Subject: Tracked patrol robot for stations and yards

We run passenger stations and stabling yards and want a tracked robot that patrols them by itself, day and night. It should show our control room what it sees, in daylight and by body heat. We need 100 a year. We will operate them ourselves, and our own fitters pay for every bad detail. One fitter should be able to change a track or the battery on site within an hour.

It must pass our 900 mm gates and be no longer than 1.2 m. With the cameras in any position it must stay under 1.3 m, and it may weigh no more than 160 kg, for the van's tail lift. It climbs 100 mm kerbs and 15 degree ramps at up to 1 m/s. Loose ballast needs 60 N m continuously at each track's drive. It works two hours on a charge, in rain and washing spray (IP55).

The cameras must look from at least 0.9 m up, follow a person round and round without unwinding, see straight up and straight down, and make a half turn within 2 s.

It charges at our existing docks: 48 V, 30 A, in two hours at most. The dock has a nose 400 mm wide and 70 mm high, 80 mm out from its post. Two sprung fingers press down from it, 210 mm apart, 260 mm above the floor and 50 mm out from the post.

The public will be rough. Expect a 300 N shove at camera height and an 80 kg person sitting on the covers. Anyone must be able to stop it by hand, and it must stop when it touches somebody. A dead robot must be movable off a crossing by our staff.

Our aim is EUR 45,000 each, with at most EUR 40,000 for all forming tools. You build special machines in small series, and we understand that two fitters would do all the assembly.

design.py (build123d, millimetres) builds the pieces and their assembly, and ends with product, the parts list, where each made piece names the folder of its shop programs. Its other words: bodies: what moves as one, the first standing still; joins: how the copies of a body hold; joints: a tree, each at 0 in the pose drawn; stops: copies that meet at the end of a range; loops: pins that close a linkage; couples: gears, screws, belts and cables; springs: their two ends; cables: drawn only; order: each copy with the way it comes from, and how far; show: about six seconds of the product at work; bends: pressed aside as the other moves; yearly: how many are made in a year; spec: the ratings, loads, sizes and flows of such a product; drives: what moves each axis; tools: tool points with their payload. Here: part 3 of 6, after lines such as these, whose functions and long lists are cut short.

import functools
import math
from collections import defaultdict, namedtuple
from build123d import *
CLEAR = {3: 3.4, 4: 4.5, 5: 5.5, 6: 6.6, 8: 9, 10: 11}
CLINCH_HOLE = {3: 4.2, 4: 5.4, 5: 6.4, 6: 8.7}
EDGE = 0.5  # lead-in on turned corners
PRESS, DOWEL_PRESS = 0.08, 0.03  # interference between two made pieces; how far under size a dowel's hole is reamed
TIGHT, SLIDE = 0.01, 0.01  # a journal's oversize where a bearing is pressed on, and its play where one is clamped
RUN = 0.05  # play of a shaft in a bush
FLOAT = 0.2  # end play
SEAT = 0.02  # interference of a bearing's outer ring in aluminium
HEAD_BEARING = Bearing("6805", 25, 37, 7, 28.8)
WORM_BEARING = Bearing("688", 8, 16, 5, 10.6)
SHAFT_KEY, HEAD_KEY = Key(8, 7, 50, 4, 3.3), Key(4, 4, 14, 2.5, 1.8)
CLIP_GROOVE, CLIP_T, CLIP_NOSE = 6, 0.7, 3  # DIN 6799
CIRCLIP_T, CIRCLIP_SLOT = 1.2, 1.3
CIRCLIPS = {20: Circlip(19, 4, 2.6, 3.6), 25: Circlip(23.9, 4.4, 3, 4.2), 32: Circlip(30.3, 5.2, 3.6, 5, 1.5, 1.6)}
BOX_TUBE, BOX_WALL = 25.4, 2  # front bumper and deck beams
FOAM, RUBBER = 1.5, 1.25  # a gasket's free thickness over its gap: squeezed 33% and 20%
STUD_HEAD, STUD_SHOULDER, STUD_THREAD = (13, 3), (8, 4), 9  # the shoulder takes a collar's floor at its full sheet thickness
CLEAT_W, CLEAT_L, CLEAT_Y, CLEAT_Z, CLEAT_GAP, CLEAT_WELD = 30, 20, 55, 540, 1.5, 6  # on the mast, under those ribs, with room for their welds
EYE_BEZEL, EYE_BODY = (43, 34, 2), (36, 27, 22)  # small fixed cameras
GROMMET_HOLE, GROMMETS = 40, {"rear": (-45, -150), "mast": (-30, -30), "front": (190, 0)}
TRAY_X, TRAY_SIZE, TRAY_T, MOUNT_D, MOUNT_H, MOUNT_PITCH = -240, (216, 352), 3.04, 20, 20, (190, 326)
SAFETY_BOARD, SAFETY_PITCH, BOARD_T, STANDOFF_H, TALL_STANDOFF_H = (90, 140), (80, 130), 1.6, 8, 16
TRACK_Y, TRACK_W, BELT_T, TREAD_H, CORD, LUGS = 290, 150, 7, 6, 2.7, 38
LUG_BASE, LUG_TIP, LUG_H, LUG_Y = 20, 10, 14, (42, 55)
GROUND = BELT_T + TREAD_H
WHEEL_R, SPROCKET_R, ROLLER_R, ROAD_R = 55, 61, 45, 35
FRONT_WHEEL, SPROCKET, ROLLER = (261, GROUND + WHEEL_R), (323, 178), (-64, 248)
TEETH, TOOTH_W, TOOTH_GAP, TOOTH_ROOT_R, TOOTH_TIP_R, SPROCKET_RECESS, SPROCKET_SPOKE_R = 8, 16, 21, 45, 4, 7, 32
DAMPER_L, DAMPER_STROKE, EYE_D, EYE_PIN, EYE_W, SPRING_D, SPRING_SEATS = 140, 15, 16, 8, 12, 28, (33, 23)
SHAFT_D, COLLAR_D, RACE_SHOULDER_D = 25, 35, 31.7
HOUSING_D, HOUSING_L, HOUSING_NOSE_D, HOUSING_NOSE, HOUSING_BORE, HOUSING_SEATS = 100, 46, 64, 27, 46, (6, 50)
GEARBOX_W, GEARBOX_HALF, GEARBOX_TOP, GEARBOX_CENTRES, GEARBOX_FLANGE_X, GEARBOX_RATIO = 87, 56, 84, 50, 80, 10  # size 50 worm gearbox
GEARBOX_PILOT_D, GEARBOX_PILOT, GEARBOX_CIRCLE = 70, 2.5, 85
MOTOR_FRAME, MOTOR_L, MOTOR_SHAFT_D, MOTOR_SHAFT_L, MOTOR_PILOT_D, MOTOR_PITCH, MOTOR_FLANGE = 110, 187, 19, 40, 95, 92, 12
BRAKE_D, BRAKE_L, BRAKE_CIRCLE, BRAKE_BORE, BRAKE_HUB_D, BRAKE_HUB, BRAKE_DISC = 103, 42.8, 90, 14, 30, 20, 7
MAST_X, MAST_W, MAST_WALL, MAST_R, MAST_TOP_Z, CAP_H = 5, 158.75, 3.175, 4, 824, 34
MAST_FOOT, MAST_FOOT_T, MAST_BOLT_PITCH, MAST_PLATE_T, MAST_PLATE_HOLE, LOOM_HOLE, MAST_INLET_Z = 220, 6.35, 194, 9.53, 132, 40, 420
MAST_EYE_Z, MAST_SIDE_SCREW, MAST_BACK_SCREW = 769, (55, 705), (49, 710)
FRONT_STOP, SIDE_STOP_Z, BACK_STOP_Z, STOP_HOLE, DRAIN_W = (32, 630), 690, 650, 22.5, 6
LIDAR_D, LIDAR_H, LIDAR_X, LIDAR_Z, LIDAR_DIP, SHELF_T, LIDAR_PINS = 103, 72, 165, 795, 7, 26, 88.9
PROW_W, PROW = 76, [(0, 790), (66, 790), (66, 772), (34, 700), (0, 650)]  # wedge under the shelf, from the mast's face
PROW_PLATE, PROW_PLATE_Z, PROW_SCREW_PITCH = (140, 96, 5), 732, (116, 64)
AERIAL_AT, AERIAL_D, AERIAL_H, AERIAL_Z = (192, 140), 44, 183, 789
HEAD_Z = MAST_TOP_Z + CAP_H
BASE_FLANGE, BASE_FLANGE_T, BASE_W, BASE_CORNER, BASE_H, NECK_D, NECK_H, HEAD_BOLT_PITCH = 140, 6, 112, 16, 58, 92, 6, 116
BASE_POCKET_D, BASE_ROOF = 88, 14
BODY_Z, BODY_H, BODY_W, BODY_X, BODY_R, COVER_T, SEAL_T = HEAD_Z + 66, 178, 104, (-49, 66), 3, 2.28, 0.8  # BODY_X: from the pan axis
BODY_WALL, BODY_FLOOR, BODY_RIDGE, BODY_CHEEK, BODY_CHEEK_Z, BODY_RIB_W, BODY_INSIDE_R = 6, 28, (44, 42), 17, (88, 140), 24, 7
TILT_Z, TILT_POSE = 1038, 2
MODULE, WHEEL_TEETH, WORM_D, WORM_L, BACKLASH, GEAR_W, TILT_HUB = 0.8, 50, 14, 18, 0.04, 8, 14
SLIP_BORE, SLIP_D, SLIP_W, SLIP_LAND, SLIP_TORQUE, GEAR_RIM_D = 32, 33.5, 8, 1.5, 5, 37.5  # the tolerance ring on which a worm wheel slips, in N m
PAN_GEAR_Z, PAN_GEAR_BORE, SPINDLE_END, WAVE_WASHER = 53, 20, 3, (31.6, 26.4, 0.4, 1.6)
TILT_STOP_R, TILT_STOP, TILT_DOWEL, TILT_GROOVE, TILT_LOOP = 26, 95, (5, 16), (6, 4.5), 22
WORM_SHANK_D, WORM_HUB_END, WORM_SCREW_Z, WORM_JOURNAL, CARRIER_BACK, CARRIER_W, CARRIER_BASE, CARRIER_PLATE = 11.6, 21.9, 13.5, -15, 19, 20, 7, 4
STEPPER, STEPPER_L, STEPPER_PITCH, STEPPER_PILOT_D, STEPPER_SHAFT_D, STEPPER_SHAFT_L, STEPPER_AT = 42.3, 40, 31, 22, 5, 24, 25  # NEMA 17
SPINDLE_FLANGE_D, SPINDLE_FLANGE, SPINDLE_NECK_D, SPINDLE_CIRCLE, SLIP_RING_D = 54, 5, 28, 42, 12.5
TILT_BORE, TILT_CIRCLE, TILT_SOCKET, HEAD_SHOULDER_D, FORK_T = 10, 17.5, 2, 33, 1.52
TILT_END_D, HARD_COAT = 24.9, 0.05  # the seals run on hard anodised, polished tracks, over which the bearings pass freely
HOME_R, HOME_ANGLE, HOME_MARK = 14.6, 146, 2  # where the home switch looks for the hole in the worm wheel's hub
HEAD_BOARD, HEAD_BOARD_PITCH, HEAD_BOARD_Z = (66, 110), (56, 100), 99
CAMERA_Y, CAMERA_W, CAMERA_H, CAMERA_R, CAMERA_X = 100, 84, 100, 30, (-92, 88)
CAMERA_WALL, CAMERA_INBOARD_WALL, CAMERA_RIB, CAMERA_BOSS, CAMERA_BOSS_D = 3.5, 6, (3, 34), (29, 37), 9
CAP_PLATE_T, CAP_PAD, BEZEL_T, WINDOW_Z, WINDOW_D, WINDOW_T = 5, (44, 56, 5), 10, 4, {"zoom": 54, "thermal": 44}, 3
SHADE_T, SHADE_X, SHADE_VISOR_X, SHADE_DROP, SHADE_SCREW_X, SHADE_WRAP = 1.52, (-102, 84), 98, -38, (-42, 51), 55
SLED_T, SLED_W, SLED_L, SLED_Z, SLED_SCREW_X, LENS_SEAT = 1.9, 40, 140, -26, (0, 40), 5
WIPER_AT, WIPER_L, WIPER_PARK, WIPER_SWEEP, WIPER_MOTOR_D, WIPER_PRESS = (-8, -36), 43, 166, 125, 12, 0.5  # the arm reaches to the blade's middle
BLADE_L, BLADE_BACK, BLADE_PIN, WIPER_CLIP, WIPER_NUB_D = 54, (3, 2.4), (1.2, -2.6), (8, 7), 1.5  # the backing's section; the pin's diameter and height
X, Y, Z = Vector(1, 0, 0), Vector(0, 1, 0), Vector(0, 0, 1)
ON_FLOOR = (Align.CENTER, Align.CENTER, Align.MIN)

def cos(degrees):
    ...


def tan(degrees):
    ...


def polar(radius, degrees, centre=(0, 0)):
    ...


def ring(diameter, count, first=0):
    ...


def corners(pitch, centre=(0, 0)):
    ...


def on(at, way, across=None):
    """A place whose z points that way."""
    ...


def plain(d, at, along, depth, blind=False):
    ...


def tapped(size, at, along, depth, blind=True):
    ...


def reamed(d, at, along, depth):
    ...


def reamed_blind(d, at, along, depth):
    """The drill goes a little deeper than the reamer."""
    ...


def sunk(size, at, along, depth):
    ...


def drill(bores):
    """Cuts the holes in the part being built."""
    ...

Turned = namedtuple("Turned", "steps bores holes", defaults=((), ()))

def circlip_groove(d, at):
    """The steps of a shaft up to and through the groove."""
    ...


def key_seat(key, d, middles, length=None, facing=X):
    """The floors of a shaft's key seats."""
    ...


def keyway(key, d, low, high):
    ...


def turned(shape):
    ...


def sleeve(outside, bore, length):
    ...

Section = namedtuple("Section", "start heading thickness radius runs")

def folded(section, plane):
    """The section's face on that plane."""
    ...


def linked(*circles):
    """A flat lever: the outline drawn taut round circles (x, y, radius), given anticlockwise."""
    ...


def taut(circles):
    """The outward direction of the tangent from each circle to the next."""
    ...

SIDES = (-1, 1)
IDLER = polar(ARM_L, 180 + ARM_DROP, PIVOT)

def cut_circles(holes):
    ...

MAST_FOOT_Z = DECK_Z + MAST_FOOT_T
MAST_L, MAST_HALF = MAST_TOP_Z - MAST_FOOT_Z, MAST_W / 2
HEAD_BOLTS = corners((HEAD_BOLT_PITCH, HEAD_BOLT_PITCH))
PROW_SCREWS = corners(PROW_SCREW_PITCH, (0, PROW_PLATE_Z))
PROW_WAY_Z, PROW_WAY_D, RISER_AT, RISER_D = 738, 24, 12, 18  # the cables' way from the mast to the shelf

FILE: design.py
STOP_SEATS = {"front": on((MAST_HALF, *FRONT_STOP), X, Y), "side": on((0, MAST_HALF, SIDE_STOP_Z), Y, -X),
              "right": on((0, -MAST_HALF, SIDE_STOP_Z), -Y, X), "back": on((-MAST_HALF, 0, BACK_STOP_Z), -X, -Y)}  # from the mast's axis
CLIP_SCREWS = [on((k * MAST_SIDE_SCREW[0], -MAST_HALF, MAST_SIDE_SCREW[1]), -Y, -k * X) for k in SIDES] + [on((-MAST_HALF, *MAST_BACK_SCREW), -X, -Y)]  # from the mast's axis


def mast_holes():
    def wall(d, x, y, z, way):
        return plain(d, (x, y, z - MAST_FOOT_Z), way, MAST_WALL)

    holes = [wall(CLINCH_HOLE[5], MAST_HALF, y, z, -X) for y, z in PROW_SCREWS] + [wall(PROW_WAY_D, MAST_HALF, 0, PROW_WAY_Z, -X)]
    holes += [wall(STOP_HOLE, *p.position, -Plane(p).z_dir) for p in STOP_SEATS.values()]
    return holes + [wall(GROMMET_HOLE, -MAST_HALF, 0, MAST_INLET_Z, X)] + [wall(CLEAR[4], *p.position, -Plane(p).z_dir) for p in CLIP_SCREWS]


def mast_window():
    with BuildSketch(Plane.XZ) as window:
        with Locations((0, MAST_EYE_Z - MAST_FOOT_Z)):
            RectangleRounded(EYE_BODY[0] + 1, EYE_BODY[1] + 1, 4)
    return window.sketch


def make_mast():
    with BuildPart() as mast:
        with BuildSketch():
            RectangleRounded(MAST_W, MAST_W, MAST_R)
            RectangleRounded(MAST_W - 2 * MAST_WALL, MAST_W - 2 * MAST_WALL, MAST_R - MAST_WALL, mode=Mode.SUBTRACT)
        extrude(amount=MAST_L)
        extrude(mast_window(), amount=MAST_W, both=True, mode=Mode.SUBTRACT)
        drill(mast_holes())
    return mast.part


def make_mast_foot():
    with BuildPart() as foot:
        with BuildSketch():
            RectangleRounded(MAST_FOOT, MAST_FOOT, 12)
            RectangleRounded(MAST_W - 20, MAST_W - 20, 12, mode=Mode.SUBTRACT)
            Rectangle(MAST_FOOT, DRAIN_W, align=(Align.MAX, Align.CENTER), mode=Mode.SUBTRACT)
            with GridLocations(MAST_BOLT_PITCH, MAST_BOLT_PITCH, 2, 2):
                Circle(CLEAR[8] / 2, mode=Mode.SUBTRACT)
        extrude(amount=MAST_FOOT_T)
    return foot.part


def make_mast_cleat():
    """Cut from the same plate as the foot; a TIG fillet above and below joins it to the mast's wall at y = 0."""
    with BuildPart() as cleat:
        with BuildSketch() as outline:
            Rectangle(CLEAT_W, CLEAT_L, align=(Align.CENTER, Align.MIN))
            fillet(outline.vertices().group_by(Axis.Y)[-1], MAST_R)
        extrude(amount=MAST_FOOT_T)
    return cleat.part

MAST_TOP_HOLES = [tapped(6, (*p, MAST_PLATE_T), -Z, MAST_PLATE_T, blind=False) for p in HEAD_BOLTS]


def mast_top_blank():
    """Welded into the tube's mouth."""
    with BuildPart() as top:
        with BuildSketch():
            RectangleRounded(MAST_W - 2 * MAST_WALL, MAST_W - 2 * MAST_WALL, MAST_R)
            Circle(MAST_PLATE_HOLE / 2, mode=Mode.SUBTRACT)
        extrude(amount=MAST_PLATE_T)
    return top.part


def make_mast_top():
    with BuildPart() as top:
        add(mast_top_blank())
        drill(MAST_TOP_HOLES)
    return top.part


CAP_WALL, CAP_ROOF = 5, 5
MAST_CAP_HOLES = [plain(CLEAR[6], (*p, CAP_H), -Z, CAP_H) for p in HEAD_BOLTS]


def cap_pockets():
    """The cap's hollows, with their depths from below: the room between the bolts, and the loom's hole."""
    with BuildSketch() as room:
        Rectangle(MAST_W - 2 * CAP_WALL, HEAD_BOLT_PITCH - 20)
        Rectangle(HEAD_BOLT_PITCH - 20, MAST_W - 2 * CAP_WALL)
        fillet(room.vertices(), 8)
    with BuildSketch() as loom:
        Circle(LOOM_HOLE / 2)
    return [(room.sketch, CAP_H - CAP_ROOF), (loom.sketch, CAP_H)]


def cap_outline():
    with BuildSketch() as outline:
        RectangleRounded(MAST_W + 2, MAST_W + 2, MAST_R + 1)
    return outline.sketch


def make_mast_cap():
    with BuildPart() as cap:
        extrude(cap_outline(), amount=CAP_H)
        chamfer(cap.edges().group_by(Axis.Z)[-1], 1)
        for pocket, depth in cap_pockets():
            extrude(pocket, amount=depth, dir=Z, mode=Mode.SUBTRACT)
        drill(MAST_CAP_HOLES)
    return cap.part


PROW_X = MAST_X + MAST_HALF
LIDAR = Location((LIDAR_X, 0, LIDAR_Z), (0, LIDAR_DIP, 0))
AERIAL = Location((*AERIAL_AT, AERIAL_Z))
PROW_FACE = [Vector(PROW_X + x, 0, z) for x, z in PROW[2:4]]
PROW_EYE = on(PROW_FACE[0] + (PROW_FACE[1] - PROW_FACE[0]) * 0.55, (PROW_FACE[1] - PROW_FACE[0]).cross(Y), Y)
LIDAR_SCREW_DEEP, AERIAL_STUD_D, AERIAL_SEAT = 6.3, 16, 6


def make_lidar_bracket():
    """In the robot's own frame."""
    with BuildPart() as bracket:
        with BuildSketch(Plane(LIDAR)):  # shelf
            with Locations((-LIDAR_X / 2, 0)):
                SlotCenterToCenter(LIDAR_X, LIDAR_D + 1)
        extrude(amount=-SHELF_T)
        with BuildSketch(Plane(AERIAL)):  # wing for the aerial
            add(linked((0, 0, AERIAL_D / 2 + 2), (PROW_X + 20 - AERIAL_AT[0], 36 - AERIAL_AT[1], 32), (LIDAR_X - AERIAL_AT[0], 30 - AERIAL_AT[1], 20)))
        extrude(amount=-AERIAL_SEAT - 12)
        with BuildSketch(Plane.XZ):
            Polygon(*[(PROW_X + x, z) for x, z in PROW[::-1]], align=None)
        extrude(amount=PROW_W / 2, both=True)
        with BuildSketch(Plane.YZ.offset(PROW_X)):
            with Locations((0, PROW_PLATE_Z)):
                RectangleRounded(*PROW_PLATE[:2], 8)
        extrude(amount=PROW_PLATE[2])
        split(bisect_by=Plane.YZ.offset(PROW_X))
        with Locations(LIDAR):
            Cylinder(LIDAR_D / 2 + 1, 20, align=ON_FLOOR, mode=Mode.SUBTRACT)
            with GridLocations(0, LIDAR_PINS, 1, 2):
                Cylinder(1.9, 4, align=ON_FLOOR)
            Cylinder(3.5, 2 * SHELF_T, mode=Mode.SUBTRACT)  # 1/4-20 screw
            with Locations((0, 0, -SHELF_T - 1)):
                Cylinder(7, SHELF_T - LIDAR_SCREW_DEEP + 1, align=ON_FLOOR, mode=Mode.SUBTRACT)
        with BuildSketch(Plane(PROW_EYE)):
            RectangleRounded(EYE_BODY[0] + 1, EYE_BODY[1] + 1, 4)
        extrude(amount=-EYE_BODY[2] - 8, mode=Mode.SUBTRACT)
        drill([plain(CLEAR[5], (PROW_X, y, z), X, PROW_PLATE[2]) for y, z in PROW_SCREWS])
        drill([plain(PROW_WAY_D, (PROW_X, 0, PROW_WAY_Z), X, 26), plain(RISER_D, (PROW_X + RISER_AT, 0, PROW_WAY_Z), Z, 80)])
        drill([plain(AERIAL_STUD_D + 0.4, AERIAL.position, -Z, AERIAL_SEAT), plain(32, AERIAL.position - Z * AERIAL_SEAT, -Z, 13)])
    return bracket.part


# ================================================================ camera head
BASE_TOP = BASE_H + NECK_H
SPINDLE_SCREWS = ring(SPINDLE_CIRCLE, 4, 45)
BASE_HOLES = [plain(CLEAR[6], (*p, BASE_FLANGE_T), -Z, BASE_FLANGE_T) for p in HEAD_BOLTS] + [tapped(4, (*p, BASE_TOP - BASE_ROOF), Z, 8) for p in SPINDLE_SCREWS]


def base_tiers():
    """The base's outlines, with the height that each reaches."""
    with BuildSketch() as flange:
        RectangleRounded(BASE_FLANGE, BASE_FLANGE, 8)
    with BuildSketch() as column:
        Rectangle(BASE_W, BASE_W)
        chamfer(column.vertices(), BASE_CORNER)
        fillet(column.vertices(), 4)
    with BuildSketch() as neck:
        Circle(NECK_D / 2)
    return [(flange.sketch, BASE_FLANGE_T), (column.sketch, BASE_H), (neck.sketch, BASE_TOP)]


def base_pocket():
    with BuildSketch() as pocket:
        RectangleRounded(BASE_W - 10, BASE_W - 10, 24)
    return pocket.sketch


def make_head_base():
    with BuildPart() as base:
        for outline, height in base_tiers():
            extrude(outline, amount=height)
        extrude(base_pocket(), amount=BASE_TOP - BASE_ROOF, mode=Mode.SUBTRACT)
        Cylinder(SPINDLE_NECK_D / 2 + HARD_COAT, BASE_TOP, align=ON_FLOOR, mode=Mode.SUBTRACT)
        drill(BASE_HOLES)
    return base.part


# The body's origin is on the pan axis, at its underside.
PAN_SEAL_D, PAN_SEAL_W, TILT_SEAL_W = 40, 7, 5
PAN_SEAT = BODY_RIDGE[1] - 2
PAN_BEARING_Z = PAN_SEAL_W + 0.5, PAN_SEAT - HEAD_BEARING.width
PAN_WHEEL_Z = PAN_SEAT + WAVE_WASHER[3], PAN_GEAR_Z + GEAR_W / 2  # its hub presses the wave washer onto the upper bearing, and a circlip keeps it there
TILT_H = TILT_Z - BODY_Z
GEAR_D = MODULE * WHEEL_TEETH
WORM_CENTRES, LEAD = (GEAR_D + WORM_D) / 2, math.pi * MODULE
LEAD_ANGLE = math.degrees(math.atan(MODULE / WORM_D))
TILT_SEAT = HEAD_BEARING.width + CIRCLIP_SLOT + TILT_SEAL_W + 0.5
SPINDLE_Z = HEAD_Z + BASE_TOP - BASE_ROOF - SPINDLE_FLANGE
SPINDLE_IN = BODY_Z - SPINDLE_Z  # where it enters the body
SPINDLE_L, SPINDLE_KEY_Z = SPINDLE_IN + PAN_WHEEL_Z[1] + SPINDLE_END, SPINDLE_IN + sum(PAN_WHEEL_Z) / 2
SPINDLE = Turned([(SPINDLE_FLANGE_D, SPINDLE_FLANGE), (SPINDLE_NECK_D, SPINDLE_IN + PAN_BEARING_Z[0]), (HEAD_BEARING.bore - SLIDE, SPINDLE_IN + PAN_WHEEL_Z[0]),
                  *circlip_groove(PAN_GEAR_BORE - 2 * SLIDE, SPINDLE_IN + PAN_WHEEL_Z[1]), (PAN_GEAR_BORE - 2 * SLIDE, SPINDLE_L)],
                 [(SLIP_RING_D + 0.1, SPINDLE_L)], [plain(CLEAR[4], (*p, 0), Z, SPINDLE_FLANGE) for p in SPINDLE_SCREWS])
PAN_SPACER = sleeve(HEAD_BEARING.outside - 0.1, HEAD_SHOULDER_D + 0.4, PAN_BEARING_Z[1] - PAN_BEARING_Z[0] - HEAD_BEARING.width)  # between the outer rings
TILT_HALF, TILT_CLIP_Y = CAMERA_Y - CAMERA_W / 2 + TILT_SOCKET, BODY_W / 2 - TILT_SEAT + HEAD_BEARING.width
TILT_SCREWS, TILT_WAY_Y, TILT_D = ring(TILT_CIRCLE, 4, 45), -26, HEAD_BEARING.bore + TIGHT
TILT_SHAFT = Turned([*circlip_groove(TILT_END_D, TILT_HALF - TILT_CLIP_Y - CIRCLIP_SLOT), *circlip_groove(TILT_D, TILT_HALF + TILT_CLIP_Y), (TILT_END_D, 2 * TILT_HALF)], [(TILT_BORE, 2 * TILT_HALF)],
                    [tapped(3, (*p, z), way, 7) for p in TILT_SCREWS for z, way in ((0, Z), (2 * TILT_HALF, -Z))]
                    + [plain(TILT_BORE, (-TILT_D / 2, 0, TILT_HALF + TILT_WAY_Y), X, HEAD_BEARING.bore / 2)])
TILT_KEY_Z = TILT_HALF + TILT_HUB / 2
# Each worm drive has its origin at the wheel's middle, the wheel's axis along y, and the worm along z at x = WORM_CENTRES.
PAN_DRIVE, TILT_DRIVE = on((0, 0, PAN_GEAR_Z), X, Y), on((0, 0, TILT_H), X, Z)
CARRIER_X = WORM_CENTRES + CARRIER_BACK
CARRIER_SCREW_Z, FORK_SCREW_Z, CARRIER_END = (-8, 14), (-16, 3), WORM_JOURNAL - 8
COVER_SCREWS = [(s * (BODY_W / 2 - 7), z) for s in SIDES for z in (8, TILT_H + 19)] + [(0, BODY_H - 8)]
BODY_HOLES = [tapped(3, (x, *p), way, 7) for p in COVER_SCREWS for x, way in zip(BODY_X, (X, -X))]
BODY_HOLES += [sunk(4, (x, BODY_W / 2, PAN_GEAR_Z), -Y, BODY_WALL) for x in CARRIER_SCREW_Z]
BODY_HOLES += [sunk(4, (x, 0, BODY_H), -Z, BODY_H - TILT_H - CARRIER_X) for x in CARRIER_SCREW_Z]
BODY_SEATS = [plain(PAN_SEAL_D, (0, 0, 0), Z, PAN_SEAL_W), plain(HEAD_BEARING.outside - SEAT, (0, 0, 0), Z, PAN_SEAT),
              plain(HEAD_SHOULDER_D, (0, 0, 0), Z, BODY_RIDGE[1])]
BODY_SEATS += [plain(d, (0, s * BODY_W / 2, TILT_H), -s * Y, depth) for s in SIDES for d, depth in ((HEAD_BEARING.outside - SEAT, TILT_SEAT), (HEAD_SHOULDER_D, BODY_CHEEK))]


def body_outline():
    with BuildSketch() as outline:
        RectangleRounded(BODY_W, BODY_H, BODY_R, align=(Align.CENTER, Align.MIN))
    return outline.sketch


def body_window():
    """The room that runs through the body from back to front."""
    wall, cheek, (low, high), roof = BODY_W / 2 - BODY_WALL, BODY_W / 2 - BODY_CHEEK, BODY_CHEEK_Z, BODY_H - BODY_WALL
    half = [(BODY_RIDGE[0] / 2, BODY_RIDGE[1]), (BODY_RIDGE[0] / 2 + 6, BODY_FLOOR), (wall, BODY_FLOOR), (wall, low - 11), (cheek, low), (cheek, high), (wall, high + 11), (wall, roof),
            (BODY_RIB_W / 2 + 13, roof), (BODY_RIB_W / 2, TILT_H + CARRIER_X)]
    with BuildSketch() as window:
        Polygon(*half, *[(-y, z) for y, z in half[::-1]], align=None)
        fillet([v for v in window.vertices() if abs(v.X) > BODY_RIB_W], BODY_INSIDE_R)
    return window.sketch


MOTOR_POCKET_X = STEPPER_AT - CARRIER_PLATE - 0.5


def motor_pockets():
    with BuildSketch(Plane.YZ.offset(MOTOR_POCKET_X)) as pockets:
        with Locations((WORM_CENTRES, PAN_GEAR_Z), (0, TILT_H + WORM_CENTRES)):
            RectangleRounded(STEPPER + 1.2, STEPPER + 1.2, 5)
    return pockets.sketch


def tilt_groove(side):
    """A dowel in each camera housing runs in it, and its ends stop the tilt."""
    with BuildSketch(Plane.XZ.offset(-side * BODY_W / 2)) as groove:
        with BuildLine() as path:
            CenterArc((0, TILT_H), TILT_STOP_R, -TILT_STOP, 2 * TILT_STOP)
        SlotArc(path.edge(), TILT_GROOVE[0])
    return groove.sketch


def make_head_body():
    back = Plane.YZ.offset(BODY_X[0])
    with BuildPart() as body:
        extrude(back * body_outline(), amount=BODY_X[1] - BODY_X[0])
        extrude(back * body_window(), amount=BODY_X[1] - BODY_X[0], dir=X, mode=Mode.SUBTRACT)
        extrude(motor_pockets(), amount=BODY_X[1] - MOTOR_POCKET_X, dir=X, mode=Mode.SUBTRACT)
        for s in SIDES:
            extrude(tilt_groove(s), amount=TILT_GROOVE[1], dir=-s * Y, mode=Mode.SUBTRACT)
        drill(BODY_SEATS + BODY_HOLES)
    return body.part


HEAD_STANDOFFS = corners(HEAD_BOARD_PITCH, (0, HEAD_BOARD_Z))


def head_cover(thickness, standoffs=(), window=False, hole=CLEAR[3]):
    with BuildPart() as cover:
        with BuildSketch():
            add(body_outline())
            if window:
                add(body_window(), mode=Mode.SUBTRACT)
            for place, d in [*[(p, hole) for p in COVER_SCREWS], *[(p, CLINCH_HOLE[3]) for p in standoffs]]:
                with Locations(place):
                    Circle(d / 2, mode=Mode.SUBTRACT)
        extrude(amount=thickness)
    return cover.part


def make_front_cover():
    return head_cover(COVER_T)


def make_rear_cover():
    return head_cover(COVER_T, HEAD_STANDOFFS)


def make_cover_gasket():
    """An M4 washer in each hole sets its gap."""
    return head_cover(FOAM * SEAL_T, window=True, hole=9.4)


def spindle_key_seat():
    return key_seat(HEAD_KEY, PAN_GEAR_BORE, [SPINDLE_KEY_Z], facing=Y)


def make_spindle():
    with BuildPart() as spindle:
        add(turned(SPINDLE))
        extrude(spindle_key_seat(), amount=HEAD_KEY.seat, dir=Y, mode=Mode.SUBTRACT)
    return spindle.part


def make_pan_spacer():
    return turned(PAN_SPACER)


def tilt_key_seat():
    return key_seat(HEAD_KEY, HEAD_BEARING.bore, [TILT_KEY_Z], facing=-Y)


def make_tilt_shaft():
    with BuildPart() as shaft:
        add(turned(TILT_SHAFT))
        extrude(tilt_key_seat(), amount=HEAD_KEY.seat + 1, dir=-Y, mode=Mode.SUBTRACT)
    return shaft.part


# Each worm wheel sits on a tolerance ring round a keyed hub. A hand on the cameras turns the hub in the wheel at 5 N m, which is 250 N on the teeth
# and on the worm's bearing. The home mark is in the hub, so the head finds its aim again.
GEAR_L = SLIP_W + 2 * SLIP_LAND
GEAR_BLANK = Turned([(GEAR_RIM_D, GEAR_L - GEAR_W), (GEAR_D + 2 * MODULE, GEAR_L)], [(SLIP_BORE + RUN, SLIP_LAND), (SLIP_D, GEAR_L)])


def gear_hub(length, bore, holes=()):
    """Its flange centres the wheel and ends flush with it; the hole in that face is the home mark."""
    steps = [*circlip_groove(SLIP_BORE, length - GEAR_L - CIRCLIPS[SLIP_BORE].slot), (SLIP_BORE, length - SLIP_LAND), (SLIP_D - RUN, length)]
    return Turned(steps, [(bore + 3 * SLIDE, length)], [*holes, plain(HOME_MARK, (*polar(HOME_R, HOME_ANGLE - 90), length), -Z, SLIP_LAND, blind=True)])


GEAR_SCREW_Z = 4.5  # the set screw only keeps the tilt hub in its place along the key
GEAR_HUBS = {"pan": gear_hub(PAN_WHEEL_Z[1] - PAN_WHEEL_Z[0], PAN_GEAR_BORE),
             "tilt": gear_hub(TILT_HUB + GEAR_W, TILT_D, [tapped(4, (0, -SLIP_BORE / 2, GEAR_SCREW_Z), Y, (SLIP_BORE - HEAD_BEARING.bore) / 2 + 1, blind=False)])}


def make_gear_hub(shape):
    bore, length = shape.bores[0]
    with BuildPart() as hub:
        add(turned(shape))
        keyway(HEAD_KEY, round(bore), 0, length)
    return hub.part


def make_pan_hub():
    return make_gear_hub(GEAR_HUBS["pan"])


def make_tilt_hub():
    return make_gear_hub(GEAR_HUBS["tilt"])


def tooth_outline():
    """Involute teeth of 20 degrees, with a tooth on +x."""
    pitch, base = GEAR_D / 2, GEAR_D / 2 * cos(20)
    root, tip = pitch - 1.25 * MODULE, pitch + MODULE + 0.1

    def flank_at(r):
        roll = math.acos(base / r)
        return math.degrees((LEAD - 2 * BACKLASH) / 4 / pitch + tan(20) - math.radians(20) - math.tan(roll) + roll)

    with BuildSketch() as teeth:
        with BuildLine():
            for k in range(WHEEL_TEETH):
                a, radii = 360 * k / WHEEL_TEETH, (root, pitch, tip)
                for s in SIDES:
                    ThreePointArc(*[polar(r, a + s * flank_at(r)) for r in radii])
                Line(polar(tip, a - flank_at(tip)), polar(tip, a + flank_at(tip)))
                Line(polar(root, a + flank_at(root)), polar(root, a + 360 / WHEEL_TEETH - flank_at(root)))
        make_face()
    return teeth.sketch


def make_worm_wheel():
    twist, rim = math.degrees(GEAR_W * tan(LEAD_ANGLE) / (GEAR_D / 2)), GEAR_L - GEAR_W
    start = Location((0, 0, rim), (0, 0, -twist / 2)) * tooth_outline().face()
    with BuildPart() as gear:
        add(Solid.extrude_linear_with_rotation(start, (0, 0, rim), (0, 0, GEAR_W), twist))
        Cylinder(GEAR_RIM_D / 2, rim, align=ON_FLOOR)
        add(turned(GEAR_BLANK), mode=Mode.INTERSECT)
    return gear.part


def make_pan_wheel():
    return make_worm_wheel()


def make_tilt_wheel():
    return make_worm_wheel()


# The worm's z = 0 is its journal's end.
WORM_Z = WORM_JOURNAL - WORM_BEARING.width - 2
WORM_LENGTH, WORM_ROOT_R, WORM_TIP_R = WORM_HUB_END - WORM_Z, WORM_D / 2 - 1.25 * MODULE, WORM_D / 2 + MODULE
WORM_GROOVE = LEAD / 2 + BACKLASH - 2.5 * MODULE * tan(20)  # its width at the root
WORM_BLANK = Turned([(WORM_BEARING.bore + TIGHT / 2, WORM_JOURNAL - WORM_Z), (WORM_BEARING.race - 0.6, WORM_JOURNAL + 1 - WORM_Z), (WORM_SHANK_D, -WORM_L / 2 - WORM_Z),
                     (2 * WORM_TIP_R, WORM_L / 2 - WORM_Z), (WORM_SHANK_D, WORM_LENGTH)], (),
                    [*reamed_blind(STEPPER_SHAFT_D, (0, 0, WORM_LENGTH), -Z, STEPPER_SHAFT_L - STEPPER_AT + WORM_HUB_END + 2),
                     tapped(3, (0, -WORM_SHANK_D / 2, WORM_SCREW_Z - WORM_Z), Y, WORM_SHANK_D / 2 - 1, blind=False)])


def make_worm():
    """Single start, right hand; the groove crosses -x at the thread's middle."""
    flare, out = (WORM_TIP_R + 0.2 - WORM_ROOT_R) * tan(20), WORM_TIP_R + 0.2
    with BuildPart(mode=Mode.PRIVATE) as turn:
        with BuildLine() as path:
            Helix(LEAD, LEAD, WORM_D / 2)
        with BuildSketch(Plane.XZ):
            Polygon((WORM_ROOT_R, -WORM_GROOVE / 2), (out, -WORM_GROOVE / 2 - flare), (out, WORM_GROOVE / 2 + flare), (WORM_ROOT_R, WORM_GROOVE / 2), align=None)
        sweep(path=path.line, is_frenet=True)
    with BuildPart() as worm:
        add(turned(WORM_BLANK))
        for k in range(-5, 4):
            with Locations((0, 0, (k + 0.5) * LEAD - WORM_Z)):
                add(turn.part, mode=Mode.SUBTRACT)
    return worm.part


# The carrier's origin is on the worm's axis, level with the wheel's.
CARRIER_FACE, CARRIER_R = STEPPER_AT - CARRIER_PLATE, 5
STEPPER_SCREWS = corners((STEPPER_PITCH, STEPPER_PITCH))
CARRIER_SEATS = [plain(STEPPER_PILOT_D + 0.1, (0, 0, STEPPER_AT), -Z, CARRIER_PLATE + CARRIER_R), plain(WORM_BEARING.outside - SEAT / 2, (0, 0, WORM_JOURNAL + CARRIER_R), -Z, WORM_BEARING.width + CARRIER_R),
                 plain(13, (0, 0, WORM_JOURNAL), -Z, WORM_JOURNAL - CARRIER_END)]
CARRIER_HOLES = [sunk(3, (*p, CARRIER_FACE), Z, CARRIER_PLATE) for p in STEPPER_SCREWS]
CARRIER_HOLES += [tapped(4, (CARRIER_BACK, 0, z), -X, CARRIER_BASE, blind=False) for z in CARRIER_SCREW_Z]
CARRIER_HOLES += [tapped(3, (CARRIER_BACK - CARRIER_BASE / 2, CARRIER_W / 2, z), -Y, 6) for z in FORK_SCREW_Z]


def carrier_side():
    """Seen along the wheel's axis."""
    floor, nose = CARRIER_BACK - CARRIER_BASE, -CARRIER_W / 2
    with BuildSketch(Plane.XZ) as side:
        Polygon((CARRIER_BACK, CARRIER_END), (CARRIER_BACK, STEPPER_AT), (-CARRIER_BACK, STEPPER_AT), (-CARRIER_BACK, CARRIER_FACE), (floor, CARRIER_FACE),
                (floor, WORM_JOURNAL), (nose, WORM_JOURNAL), (nose, CARRIER_END), align=None)
        fillet([v for v in side.vertices() if abs(v.X - floor) < 0.01], CARRIER_R)
    return side.sketch


def make_worm_carrier():
    with BuildPart() as carrier:
        extrude(carrier_side(), amount=CARRIER_BACK, both=True)
        with Locations(*[(0, s * (CARRIER_W / 2 + 10), CARRIER_FACE) for s in SIDES]):  # only the motor's plate is full width
            Box(60, 20, 60, align=(Align.CENTER, Align.CENTER, Align.MAX), mode=Mode.SUBTRACT)
        drill(CARRIER_SEATS + CARRIER_HOLES)
    return carrier.part


FORK_SCREWS, ROTOR_D, ROTOR_FLATS = [(z, CARRIER_X - CARRIER_BASE / 2) for z in FORK_SCREW_Z], 8, 6


def make_slip_ring_fork():
    """Turns the slip ring's rotor with the body."""
    with BuildPart() as fork:
        with BuildSketch():
            add(linked((0, 0, 8), (*FORK_SCREWS[1], 3.3), (*FORK_SCREWS[0], 3.3)))
            RectangleRounded(ROTOR_FLATS + 0.1, ROTOR_D + 1, 0.8, mode=Mode.SUBTRACT)
            with Locations(*FORK_SCREWS):
                Circle(CLEAR[3] / 2, mode=Mode.SUBTRACT)
        extrude(amount=FORK_T)
    return fork.part


# A camera's origin is on the tilt axis, in its housing's middle; the right one is drawn, so -y is outboard.
CAMERA_SCREWS = corners((2 * CAMERA_BOSS[0], 2 * CAMERA_BOSS[1]))
CAMERA_OUT, ACCESS_D = CAMERA_W / 2 + CAMERA_RIB[0], 22
CAMERA_HOLES = [tapped(3, (x, *p), way, 8) for p in CAMERA_SCREWS for x, way in zip(CAMERA_X, (X, -X))]
CAMERA_HOLES += [plain(CLEAR[3], (x, CAMERA_W / 2, z), -Y, CAMERA_INBOARD_WALL) for x, z in TILT_SCREWS]
CAMERA_HOLES += [plain(TILT_BORE, (0, CAMERA_W / 2, 0), -Y, CAMERA_INBOARD_WALL), plain(ACCESS_D, (0, -CAMERA_OUT, 0), Y, CAMERA_RIB[0] + CAMERA_WALL)]
CAMERA_HOLES += [reamed(TILT_DOWEL[0] - DOWEL_PRESS, (TILT_STOP_R, CAMERA_W / 2, 0), -Y, CAMERA_INBOARD_WALL)]
CAMERA_HOLES += [tapped(3, (x, -CAMERA_OUT, 0), Y, CAMERA_RIB[0] + CAMERA_WALL, blind=False) for x in SHADE_SCREW_X]
CAMERA_SEATS = [plain(TILT_END_D + 2 * HARD_COAT, (0, CAMERA_W / 2, 0), -Y, TILT_SOCKET), plain(ACCESS_D + 5, (0, -CAMERA_OUT, 0), Y, 1.5)]


def camera_outline():
    with BuildSketch() as outline:
        RectangleRounded(CAMERA_W, CAMERA_H, CAMERA_R)
    return outline.sketch


def camera_room():
    with BuildSketch() as room:
        RectangleRounded(CAMERA_W - 2 * CAMERA_WALL, CAMERA_H - 2 * CAMERA_WALL, CAMERA_R - CAMERA_WALL)
        with Locations((CAMERA_W / 2, 0)):
            Rectangle(2 * CAMERA_INBOARD_WALL, CAMERA_H, mode=Mode.SUBTRACT)
        with Locations(*CAMERA_SCREWS):
            Circle(CAMERA_BOSS_D / 2, mode=Mode.SUBTRACT)
        fillet([v for v in room.vertices() if abs(v.X) > CAMERA_BOSS[0] - CAMERA_BOSS_D / 2 and abs(v.Y) > CAMERA_BOSS[1] - CAMERA_BOSS_D / 2], 1)  # the bosses' roots
    return room.sketch


def camera_section():
    with BuildSketch() as section:
        add(camera_outline())
        with Locations((-CAMERA_W / 2, 0)):  # the rib that carries the sunshade
            RectangleRounded(2 * CAMERA_RIB[0], CAMERA_RIB[1], 1)
        add(camera_room(), mode=Mode.SUBTRACT)
    return section.sketch


def make_camera_housing():
    with BuildPart() as housing:
        extrude(Plane.YZ.offset(CAMERA_X[0]) * camera_section(), amount=CAMERA_X[1] - CAMERA_X[0], dir=X)
        drill(CAMERA_SEATS + CAMERA_HOLES)
    return housing.part


def make_camera_gasket():
    with BuildPart() as gasket:
        with BuildSketch():
            add(camera_outline())
            RectangleRounded(CAMERA_W - 2 * CAMERA_WALL - 3, CAMERA_H - 2 * CAMERA_WALL - 3, CAMERA_R - CAMERA_WALL - 1.5, mode=Mode.SUBTRACT)
            with Locations(*CAMERA_SCREWS):
                Circle(CAMERA_BOSS_D / 2)
                Circle(CLEAR[3] / 2, mode=Mode.SUBTRACT)
        extrude(amount=RUBBER * SEAL_T)
    return gasket.part


# The caps and bezels have z = 0 on their gasket and z along the camera.
SLED_CAP_SCREWS = [(s * 12, SLED_Z + 16) for s in SIDES]
CAMERA_CAP_HOLES = [sunk(3, (*p, -CAP_PLATE_T), Z, CAP_PLATE_T) for p in CAMERA_SCREWS] + [tapped(3, (*p, CAP_PAD[2]), -Z, 5) for p in SLED_CAP_SCREWS]


def cap_pad():
    with BuildSketch() as pad:
        RectangleRounded(*CAP_PAD[:2], 6)
    return pad.sketch


def make_camera_cap():
    with BuildPart() as cap:
        extrude(camera_outline(), amount=-CAP_PLATE_T)
        chamfer(cap.edges().group_by(Axis.Z)[0], EDGE)
        extrude(cap_pad(), amount=CAP_PAD[2])
        drill(CAMERA_CAP_HOLES)
    return cap.part


def bezel_seats(kind):
    return [plain(WINDOW_D[kind] + 0.2, (0, WINDOW_Z, BEZEL_T), -Z, WINDOW_T), plain(WINDOW_D[kind] - 6, (0, WINDOW_Z, BEZEL_T), -Z, BEZEL_T)]


def bezel_holes(kind):
    return [sunk(3, (*p, BEZEL_T), -Z, BEZEL_T) for p in CAMERA_SCREWS] + [plain(WIPER_MOTOR_D - 4, (*WIPER_AT, BEZEL_T), -Z, BEZEL_T)] * (kind == "zoom")


def make_bezel(kind):
    with BuildPart() as bezel:
        extrude(camera_outline(), amount=BEZEL_T)
        chamfer(bezel.edges().group_by(Axis.Z)[-1], EDGE)
        drill(bezel_seats(kind) + bezel_holes(kind))
    return bezel.part


def make_zoom_bezel():
    return make_bezel("zoom")


def make_thermal_bezel():
    return make_bezel("thermal")


SLED_X = CAMERA_X[0] - SEAL_T + CAP_PAD[2]
SLED_SECTION = Section((SLED_X, SLED_Z + 24), -90, SLED_T, SLED_T, [24 - SLED_T, 90, SLED_L - 2 * SLED_T])


def make_camera_sled():
    with BuildPart() as sled:
        extrude(folded(SLED_SECTION, Plane.XZ), amount=SLED_W / 2, both=True)
        drill([plain(CLEAR[3], (SLED_X, *p), X, SLED_T) for p in SLED_CAP_SCREWS] + [plain(CLEAR[3], (x, 0, SLED_Z), -Z, SLED_T) for x in SLED_SCREW_X])
    return sled.part


SHADE_R = CAMERA_R + CAMERA_RIB[0]
SHADE_KNEE = CAMERA_H / 2 - CAMERA_R


def shade_section(side):
    """From the outboard edge over the top."""
    runs = [SHADE_KNEE - SHADE_DROP, side * 90, CAMERA_W - 2 * CAMERA_R, side * SHADE_WRAP, 0]
    return Section((side * (CAMERA_OUT + SHADE_T * (side > 0)), SHADE_DROP), 90, SHADE_T, SHADE_R, runs)


def make_sunshade(side):
    (back, front), top = SHADE_X, CAMERA_H / 2 + 10
    with BuildPart() as shade:
        extrude(folded(shade_section(side), Plane.YZ.offset(back)), amount=SHADE_VISOR_X - back, dir=X)
        with BuildSketch(Plane.XZ):  # the side is cut back under the visor
            Polygon((front, SHADE_DROP), (SHADE_VISOR_X, SHADE_DROP), (SHADE_VISOR_X, SHADE_KNEE + 14), (front + 8, SHADE_KNEE), (front, SHADE_KNEE - 6), align=None)
        extrude(amount=-side * top, mode=Mode.SUBTRACT)
        drill([plain(CLEAR[3], (x, side * CAMERA_OUT, 0), side * Y, SHADE_T) for x in SHADE_SCREW_X])
    return shade.part


def make_right_sunshade():
    return make_sunshade(-1)


def make_left_sunshade():
    return make_sunshade(1)


WIPER_GAP, WIPER_T, WIPER_SHAFT_D, WIPER_TIP_W = 6, 0.61, 4, 5


def make_wiper_arm():
    """A leaf of 1.6 N/mm, which presses on the blade's middle with 0.8 N; the clip's nub snaps into the hole at its tip."""
    with BuildPart() as arm:
        with BuildSketch():
            add(linked((0, 0, 5.5), (WIPER_L - WIPER_CLIP[0], 0, WIPER_TIP_W / 2)))
            with Locations((WIPER_L - WIPER_CLIP[0] / 4, 0)):
                SlotCenterToCenter(1.5 * WIPER_CLIP[0], WIPER_TIP_W)
            cut_circles([((WIPER_L, 0), WIPER_NUB_D + 0.1)])
            with BuildSketch(mode=Mode.SUBTRACT):  # D hole
                Circle(WIPER_SHAFT_D / 2)
                split(bisect_by=Plane.YZ.offset(WIPER_SHAFT_D / 2 - 0.5), keep=Keep.BOTTOM)
        extrude(amount=WIPER_T)
    return arm.part


def make_board(size, pitch):
    with BuildPart() as board:
        with BuildSketch():
            Rectangle(*size)
            with GridLocations(*pitch, 2, 2):
                Circle(1.6, mode=Mode.SUBTRACT)
        extrude(amount=BOARD_T)
    return board.part


def make_safety_board():
    return make_board(SAFETY_BOARD, SAFETY_PITCH)


def make_head_board():
    return make_board(HEAD_BOARD, HEAD_BOARD_PITCH)


# ================================================================ standard parts
# Head diameter and height, key size.
HEADS = {"ISO7380": {3: (5.7, 1.65, 2), 4: (7.6, 2.2, 2.5), 5: (9.5, 2.75, 3), 6: (10.5, 3.3, 4), 8: (14, 4.4, 5), 10: (17.5, 5.5, 6)},
         "ISO4762": {3: (5.5, 3, 2.5), 4: (7, 4, 3), 5: (8.5, 5, 4), 6: (10, 6, 5), 6.35: (9.5, 6.35, 4.76), 8: (13, 8, 6)},
         "ISO10642": {3: (6.72, 1.86, 2), 4: (8.96, 2.48, 2.5), 6: (13.44, 3.72, 4)},
         "ISO4026": {3: (3, 2, 1.5), 4: (4, 2.5, 2), 8: (8, 5, 4)},
         "ISO4017": {6: (10, 4, 0), 15.875: (23.8, 10, 0)}}
NUTS = {"ISO4032": {8: (13, 6.8)}, "ISO10511": {4: (7, 5), 5: (8, 6.2), 6: (10, 7), 8: (13, 9.2)}, "ISO4035": {4: (7, 2), 6: (10, 3), 16: (24, 8)}}  # across flats, height
CLINCH_BODY = {5: (8.7, 2)}
THRUST_WASHER = (10, 5.3, 1)
WASHERS = {4: (9, 4.3, 0.8), 5: (10, 5.3, 1), 6: (12, 6.4, 1.6), 10: (20, 10.5, 2)}
BONDED_D, BONDED_WEB, BONDED_BORE, BONDED_T, BONDED_LIP = 11, 8.25, 6.7, 1, 0.15  # bonded seal M6
LARGE_WASHERS, HEAVY_WASHER, MOUNT_THREAD = {6: (18, 6.4, 1.6), 8: (24, 8.4, 2), 10: (30, 10.5, 2.5)}, (23, 8.4, 4), 7
EYE_BOLT_L, EYE_BOLT_COLLAR, EYE_BOLT_RING = 13, (20, 6), (36, 20)  # DIN 580 M8


def hexagon(across, height, z=0, mode=Mode.ADD):
    with BuildSketch(Plane.XY.offset(z), mode=Mode.PRIVATE) as outline:
        RegularPolygon(across / 2, 6, major_radius=False)
    extrude(outline.sketch, amount=height, mode=mode)


def rod(d, low, high, at=(0, 0), mode=Mode.ADD):
    with Locations((*at, low)):
        Cylinder(d / 2, high - low, align=ON_FLOOR, mode=mode)


def pad(size, r, low, high, at=(0, 0), mode=Mode.ADD):
    with BuildSketch(Plane.XY.offset(low), mode=Mode.PRIVATE) as outline:
        with Locations(at):
            RectangleRounded(*size, r)
    extrude(outline.sketch, amount=high - low, mode=mode)


def make_screw(kind, size, length):
    d, k, key = HEADS[kind][size]
    with BuildPart() as screw:
        rod(size, -length, 0)
        if kind == "ISO7380":
            with BuildSketch(Plane.XZ):
                with BuildLine():
                    Polyline((0.65 * key, k), (0, k), (0, 0), (d / 2, 0), (d / 2, 0.15 * k))
                    RadiusArc((0.65 * key, k), (d / 2, 0.15 * k), 0.7 * d)
                make_face()
            revolve(axis=Axis.Z)
        elif kind == "ISO4762":
            rod(d, 0, k)
        elif kind == "ISO10642":
            Cone(size / 2, d / 2, k, align=(Align.CENTER, Align.CENTER, Align.MAX))
        elif kind == "ISO4017":
            hexagon(d, k)
        if key:
            hexagon(key, -0.6 * k, k if kind in ("ISO7380", "ISO4762") else 0, Mode.SUBTRACT)
    return screw.part


def make_nut(kind, size):
    across, height = NUTS[kind][size]
    with BuildPart() as nut:
        hexagon(across, 0.7 * height if kind == "ISO10511" else height)
        rod(across - 0.5, 0, height)
        rod(size, 0, height, mode=Mode.SUBTRACT)
    return nut.part


def make_ring(outside, bore, height):
    with BuildPart() as piece:
        rod(outside, 0, height)
        rod(bore, 0, height, mode=Mode.SUBTRACT)
    return piece.part


def make_clinch_nut(size):
    d, height = CLINCH_BODY[size]
    with BuildPart() as nut:
        rod(d, 0, height)
        rod(CLINCH_HOLE[size], -0.9, 0)
        rod(size, -1, height, mode=Mode.SUBTRACT)
    return nut.part


def make_inner_ring(bearing):
    return make_ring(bearing.race, bearing.bore, bearing.width)

def make_outer_ring(bearing):
    """With its balls and seals."""
    with BuildPart() as outer:
        rod(bearing.outside, 0, bearing.width)
        for low in (0, bearing.width - 0.4):
            rod(bearing.outside + bearing.bore - bearing.race, low, low + 0.4, mode=Mode.SUBTRACT)
        rod(bearing.race + 0.1, 0, bearing.width, mode=Mode.SUBTRACT)
    return outer.part


def make_bush(size):
    with BuildPart() as bush:
        rod(size.flange_d, 0, size.flange)
        rod(size.outside, size.flange - size.length, 0)
        rod(size.bore, -size.length, size.length, mode=Mode.SUBTRACT)
    return bush.part


def make_lip_seal(bore, outside, width):
    with BuildPart() as seal:
        with BuildSketch(Plane.XZ):
            r, out = bore / 2, outside / 2
            Polygon((r + 1.5, 0), (out, 0), (out, width), (out - 1.5, width), (out - 1.5, 1.5), (r + 2.5, 1.5), (r + 2.5, width - 1), (r + 0.8, width - 1), (r, width - 2), align=None)
        revolve(axis=Axis.Z)
    return seal.part


def make_key(size):
    with BuildPart() as key:
        with BuildSketch():
            SlotOverall(size.length, size.width)
        extrude(amount=size.height)
    return key.part


def make_dowel(d, length):
    with BuildPart() as dowel:
        rod(d, 0, length)
        chamfer(dowel.edges().filter_by(GeomType.CIRCLE), d / 10)
    return dowel.part


def make_circlip(d):
    groove, lug, back, gap, thickness, _ = CIRCLIPS[d]
    with BuildPart() as clip:
        with BuildSketch():
            with Locations((0, 0.2 * back)):
                Circle(groove / 2 + 0.8 * back)
            Rectangle(gap + 2 * lug, groove, align=(Align.CENTER, Align.MAX))
            Circle(groove / 2 + lug, mode=Mode.INTERSECT)
            Circle(groove / 2, mode=Mode.SUBTRACT)
            Rectangle(gap, groove, align=(Align.CENTER, Align.MAX), mode=Mode.SUBTRACT)
            cut_circles([((s * (gap + lug) / 2, -math.sqrt((groove + lug) ** 2 - (gap + lug) ** 2) / 2), 2) for s in SIDES])
        extrude(amount=thickness)
    return clip.part


def make_tolerance_ring():
    with BuildPart() as strip:
        add(make_ring(SLIP_D + PRESS / 2, SLIP_BORE - PRESS / 2, SLIP_W - FLOAT / 2))
        Box(SLIP_D, 2, SLIP_W, align=(Align.MIN, Align.CENTER, Align.MIN), mode=Mode.SUBTRACT)
    return strip.part


def make_wave_washer():
    """Drawn at its working height."""
    outside, bore, thickness, high = WAVE_WASHER
    rims = [Edge.make_spline([(*polar(d / 2, a), (high - thickness) * (1 + cos(3 * a)) / 2) for a in range(0, 360, 10)], periodic=True) for d in (bore, outside)]
    with BuildPart() as washer:
        extrude(Face.make_surface_from_curves(*rims), amount=thickness, dir=Z)
    return washer.part


def make_eye_bolt():
    (collar, rise), (outer, inner) = EYE_BOLT_COLLAR, EYE_BOLT_RING
    with BuildPart() as bolt:
        rod(8, -EYE_BOLT_L, 0)
        rod(collar, 0, 0.45 * rise)
        with Locations((0, 0, 0.45 * rise)):
            Cone(0.49 * collar, 0.14 * (outer - inner), 0.55 * rise, align=ON_FLOOR)
        with Locations(Location((0, 0, outer / 2), (90, 0, 0))):
            Torus((outer + inner) / 4, (outer - inner) / 4)
    return bolt.part


def make_e_clip():
    with BuildPart() as clip:
        add(make_ring(2 * CLIP_GROOVE, CLIP_GROOVE, CLIP_T))
        Box(CLIP_GROOVE, 5.3, 2, align=(Align.MAX, Align.CENTER, Align.CENTER), mode=Mode.SUBTRACT)
    return clip.part


def make_cover_stud():
    (head, high), (shoulder, neck) = STUD_HEAD, STUD_SHOULDER
    with BuildPart() as stud:
        rod(6, -STUD_THREAD, 0)
        rod(shoulder, 0, neck)
        rod(head, neck, neck + high)
        chamfer(stud.edges().filter_by(GeomType.CIRCLE).group_by(SortBy.RADIUS)[-1], EDGE)
        hexagon(4, -2.5, neck + high, Mode.SUBTRACT)
    return stud.part


RISER_PLUG_H, RISER_WAYS = 7, {"lidar": (5, 0, -3), "aerial": (3, 0, 4)}


def make_riser_plug():
    with BuildPart() as plug:
        rod(RISER_D + 0.6, -RISER_PLUG_H, 0)
        for d, *at in RISER_WAYS.values():
            rod(d, -RISER_PLUG_H, 0, at, Mode.SUBTRACT)
    return plug.part


def make_grommet(panel, ways=((GROMMET_HOLE - 8, 0, 0),)):
    with BuildPart() as grommet:
        rod(GROMMET_HOLE + 6, -2, panel + 2)
        add(make_ring(2 * GROMMET_HOLE, GROMMET_HOLE, panel), mode=Mode.SUBTRACT)
        for d, *at in ways:
            rod(d, -2, panel + 2, at, Mode.SUBTRACT)
    return grommet.part


def make_rubber_mount():
    with BuildPart() as mount:
        rod(MOUNT_D, 0, MOUNT_H)
        for low in (0, MOUNT_H - MOUNT_THREAD):
            rod(6, low, low + MOUNT_THREAD, mode=Mode.SUBTRACT)
    return mount.part


def make_bonded_seal_ring():
    return make_ring(BONDED_D, BONDED_WEB, BONDED_T)


def make_bonded_seal_lip():
    """Drawn free: the screw squeezes it to the ring's thickness, by 23%."""
    inner, outer = BONDED_BORE / 2, BONDED_WEB / 2
    with BuildPart() as lip:
        with BuildSketch(Plane.XZ):
            half = [(inner, 0.3), (inner + 0.2, -BONDED_LIP), (inner + 0.4, -BONDED_LIP), (outer, 0)]
            Polygon(*half, *[(r, BONDED_T - z) for r, z in half[::-1]], align=None)
        revolve(axis=Axis.Z)
    return lip.part


def make_tube_plug(beam):
    with BuildPart() as plug:
        pad((BOX_TUBE, beam.height), beam.wall, 0, 2)
        pad((BOX_TUBE - 2 * beam.wall + PRESS, beam.height - 2 * beam.wall + PRESS), 1, -12, 0)
    return plug.part


TERMINAL_RING, TERMINAL_BARREL, TERMINAL_L, TERMINAL_AXIS = (10, 5.3, 1), (6.5, 13), 22, 2.75


def make_ring_terminal():
    """The lead leaves along its x."""
    (outside, bore, thickness), (d, length) = TERMINAL_RING, TERMINAL_BARREL
    with BuildPart() as terminal:
        with BuildSketch():
            add(linked((0, 0, outside / 2), (TERMINAL_L - length, 0, 2)))
            Circle(bore / 2, mode=Mode.SUBTRACT)
        extrude(amount=thickness)
        with Locations(on((TERMINAL_L, 0, TERMINAL_AXIS), -X)):
            Cylinder(d / 2, length, align=ON_FLOOR)
    return terminal.part


P_CLIP_D, P_CLIP_TAB, P_CLIP_REACH = 20, 2, 18


def make_p_clip():
    """The loom runs along its y."""
    with BuildPart() as clip:
        with BuildSketch(Plane.XZ):
            with Locations((-6, 0)):
                Rectangle(24, P_CLIP_TAB, align=Align.MIN)
            with Locations((P_CLIP_REACH, P_CLIP_D / 2 + 1.5)):
                Circle(P_CLIP_D / 2 + 1.5)
                Circle(P_CLIP_D / 2, mode=Mode.SUBTRACT)
        extrude(amount=6, both=True)
        rod(CLEAR[4], 0, P_CLIP_TAB, mode=Mode.SUBTRACT)
    return clip.part


# ================================================================ bought units: running gear and drive
LOOP = [(*IDLER, WHEEL_R), (*FRONT_WHEEL, WHEEL_R), (*SPROCKET, SPROCKET_R), (*ROLLER, ROLLER_R)]


def track_stations(shift):
    """Point and outward direction on the belt's inside at each pitch; with no shift, one lies in a gap of the sprocket."""
    normals, runs = taut(LOOP), []
    for k, (x, y, r) in enumerate(LOOP):
        a, b, (nx, ny, nr) = normals[k - 1], normals[k], LOOP[(k + 1) % len(LOOP)]
        runs += [(math.radians((b - a) % 360) * (r + CORD), (x, y), r, a, True), (math.dist(polar(r, b, (x, y)), polar(nr, b, (nx, ny))), (x, y), r, b, False)]
    total = sum(run[0] for run in runs)
    first = sum(run[0] for run in runs[:4]) + math.radians((180 / TEETH - normals[1]) % 360) * (SPROCKET_R + CORD)
    for k in range(LUGS):
        along = (first + (k + shift) * total / LUGS) % total
        for length, centre, r, a, curved in runs:
            if along < length:
                a += math.degrees(along / (r + CORD)) * curved
                yield Location(polar(along * (not curved), a + 90, polar(r, a, centre)), a)
                break
            along -= length


def make_track():
    def loop(grow):
        return linked(*[(x, y, r + grow) for x, y, r in LOOP])

    with BuildPart() as track:
        with BuildSketch():
            add(loop(BELT_T))
            add(loop(0), mode=Mode.SUBTRACT)
        extrude(amount=TRACK_W / 2, both=True)
        for s in SIDES:
            with BuildSketch(Plane.XY.offset(s * LUG_Y[0])):
                with Locations(*track_stations(0)):
                    Polygon((2, -LUG_BASE / 2), (2, LUG_BASE / 2), (-LUG_H, LUG_TIP / 2), (-LUG_H, -LUG_TIP / 2), align=None)
            extrude(amount=s * (LUG_Y[1] - LUG_Y[0]))
            with BuildSketch(Plane.XY.offset(s * 3)):  # the two rows of tread are staggered
                with Locations(*track_stations(s / 4)):
                    Polygon((3, -15), (GROUND + 1, -11), (GROUND + 1, 11), (3, 15), align=None)
                add(loop(GROUND), mode=Mode.INTERSECT)
            extrude(amount=s * (TRACK_W / 2 - 3))
    return track.part


# The damper's parts have their eyes along y; the body reaches up z from its eye, the rod down from its own.
DAMPER_TUBE_D, DAMPER_TUBE_L, PISTON_D, PISTON_T, PISTON_AT, DAMPER_ROD_D = 17, 90, 13, 5, 66, 6


def damper_eye(way, seat):
    with BuildPart() as eye:
        Cylinder(EYE_D / 2, EYE_W - FLOAT, rotation=(90, 0, 0))
        rod(10, *sorted((0, way * seat)))
        rod(SPRING_D + 1, *sorted((way * (seat - 3), way * seat)))
        Cylinder(EYE_PIN / 2 + 0.02, EYE_W, rotation=(90, 0, 0), mode=Mode.SUBTRACT)
    return eye.part


def make_damper_body():
    with BuildPart() as body:
        add(damper_eye(1, SPRING_SEATS[1]))
        rod(DAMPER_TUBE_D, SPRING_SEATS[1], DAMPER_TUBE_L)
        rod(PISTON_D + 0.1, PISTON_AT - DAMPER_STROKE, PISTON_AT + PISTON_T + DAMPER_STROKE, mode=Mode.SUBTRACT)
        rod(DAMPER_ROD_D + 0.1, PISTON_AT, DAMPER_TUBE_L, mode=Mode.SUBTRACT)
    return body.part


def make_damper_rod():
    with BuildPart() as piston:
        add(damper_eye(-1, SPRING_SEATS[0]))
        rod(DAMPER_ROD_D, PISTON_AT - DAMPER_L, -SPRING_SEATS[0])
        rod(PISTON_D, PISTON_AT - DAMPER_L, PISTON_AT + PISTON_T - DAMPER_L)
    return piston.part


def make_damper_spring(eyes, wire):
    return make_ring(SPRING_D, SPRING_D - 2 * wire, eyes - sum(SPRING_SEATS))


# The gearbox's output runs along z; its input lies above, along x.
GEARBOX_INPUT = on((-GEARBOX_FLANGE_X, GEARBOX_CENTRES, 0), X, -Z)
GEARBOX_HUB_D, GEARBOX_WHEEL_D, GEARBOX_WORM_D, GEARBOX_WORM_L, MOTOR_KEY = 40, 71.6, 28, 125, 6
GEARBOX_TAPS = [plain(8, (*p, s * GEARBOX_W / 2), -s * Z, 14) for s in SIDES for p in ring(GEARBOX_CIRCLE, 4, 45)]
GEARBOX_TAPS += [plain(8, (-GEARBOX_FLANGE_X, y, z), X, MOTOR_FLANGE) for y, z in corners((MOTOR_PITCH, MOTOR_PITCH), (GEARBOX_CENTRES, 0))]


def make_gearbox_case():
    half = GEARBOX_W / 2
    with BuildPart() as case:
        pad((2 * GEARBOX_HALF, GEARBOX_TOP + 12), 12, -half + 5, half - 5, (0, GEARBOX_TOP / 2 - 6))
        rod(2 * GEARBOX_HALF, -half + 5, half - 5)
        rod(HOUSING_D, -half, half)
        rod(GEARBOX_PILOT_D, -half - GEARBOX_PILOT, half + GEARBOX_PILOT)
        with BuildPart(mode=Mode.PRIVATE) as bell:
            pad((MOTOR_FRAME, MOTOR_FRAME), 8, 0, MOTOR_FLANGE)
            rod(64, 0, GEARBOX_FLANGE_X - GEARBOX_HALF)
            rod(MOTOR_PILOT_D + 0.1, 0, 4, mode=Mode.SUBTRACT)
        add(GEARBOX_INPUT * bell.part)
        rod(GEARBOX_HUB_D + 0.1, -GEARBOX_W, GEARBOX_W, mode=Mode.SUBTRACT)
        rod(GEARBOX_WHEEL_D + 4, -12.2, 12.2, mode=Mode.SUBTRACT)
        thrust = GEARBOX_INPUT.position + X * (GEARBOX_WORM_L - 12 - FLOAT)
        drill([plain(GEARBOX_WORM_D + 0.1, GEARBOX_INPUT.position, X, GEARBOX_WORM_L), plain(GEARBOX_WORM_D + 12.1, thrust, X, 12 + 2 * FLOAT), *GEARBOX_TAPS])
    return case.part


def make_gearbox_output():
    half = GEARBOX_W / 2 + GEARBOX_PILOT
    with BuildPart() as output:
        rod(GEARBOX_HUB_D, -half, half)
        rod(GEARBOX_WHEEL_D, -12, 12)
        rod(SHAFT_D, -half, half, mode=Mode.SUBTRACT)
        keyway(SHAFT_KEY, SHAFT_D, -half, half)
    return output.part


def keyed_shaft(d, key, low, high, mode=Mode.ADD):
    rod(d, low, high, mode=mode)
    with Locations((0, 0, low)):
        Box(key, d / 2 + 0.4 * key, high - low, align=(Align.CENTER, Align.MIN, Align.MIN), mode=mode)


def make_gearbox_input():
    with BuildPart() as worm:
        rod(GEARBOX_WORM_D, 5, GEARBOX_WORM_L)
        rod(GEARBOX_WORM_D + 12, GEARBOX_WORM_L - 12, GEARBOX_WORM_L)  # thrust bearing
        keyed_shaft(MOTOR_SHAFT_D, MOTOR_KEY, 0, MOTOR_SHAFT_L + 2, Mode.SUBTRACT)
    return worm.part


BRAKE_SCREWS, MOTOR_ROTOR_D = ring(BRAKE_CIRCLE, 3, 90), 56
MOTOR_TAPS = [plain(5, (*p, -MOTOR_L), Z, 10) for p in BRAKE_SCREWS]
MOTOR_PLUG_AT, MOTOR_PLUG_L = 57, 62  # angled sockets on the upper corners, with their plugs
MOTOR_SOCKETS = [on((s * MOTOR_PLUG_AT, MOTOR_PLUG_AT, -MOTOR_L - 5), -Z) for s in (1, -1)]  # power, encoder
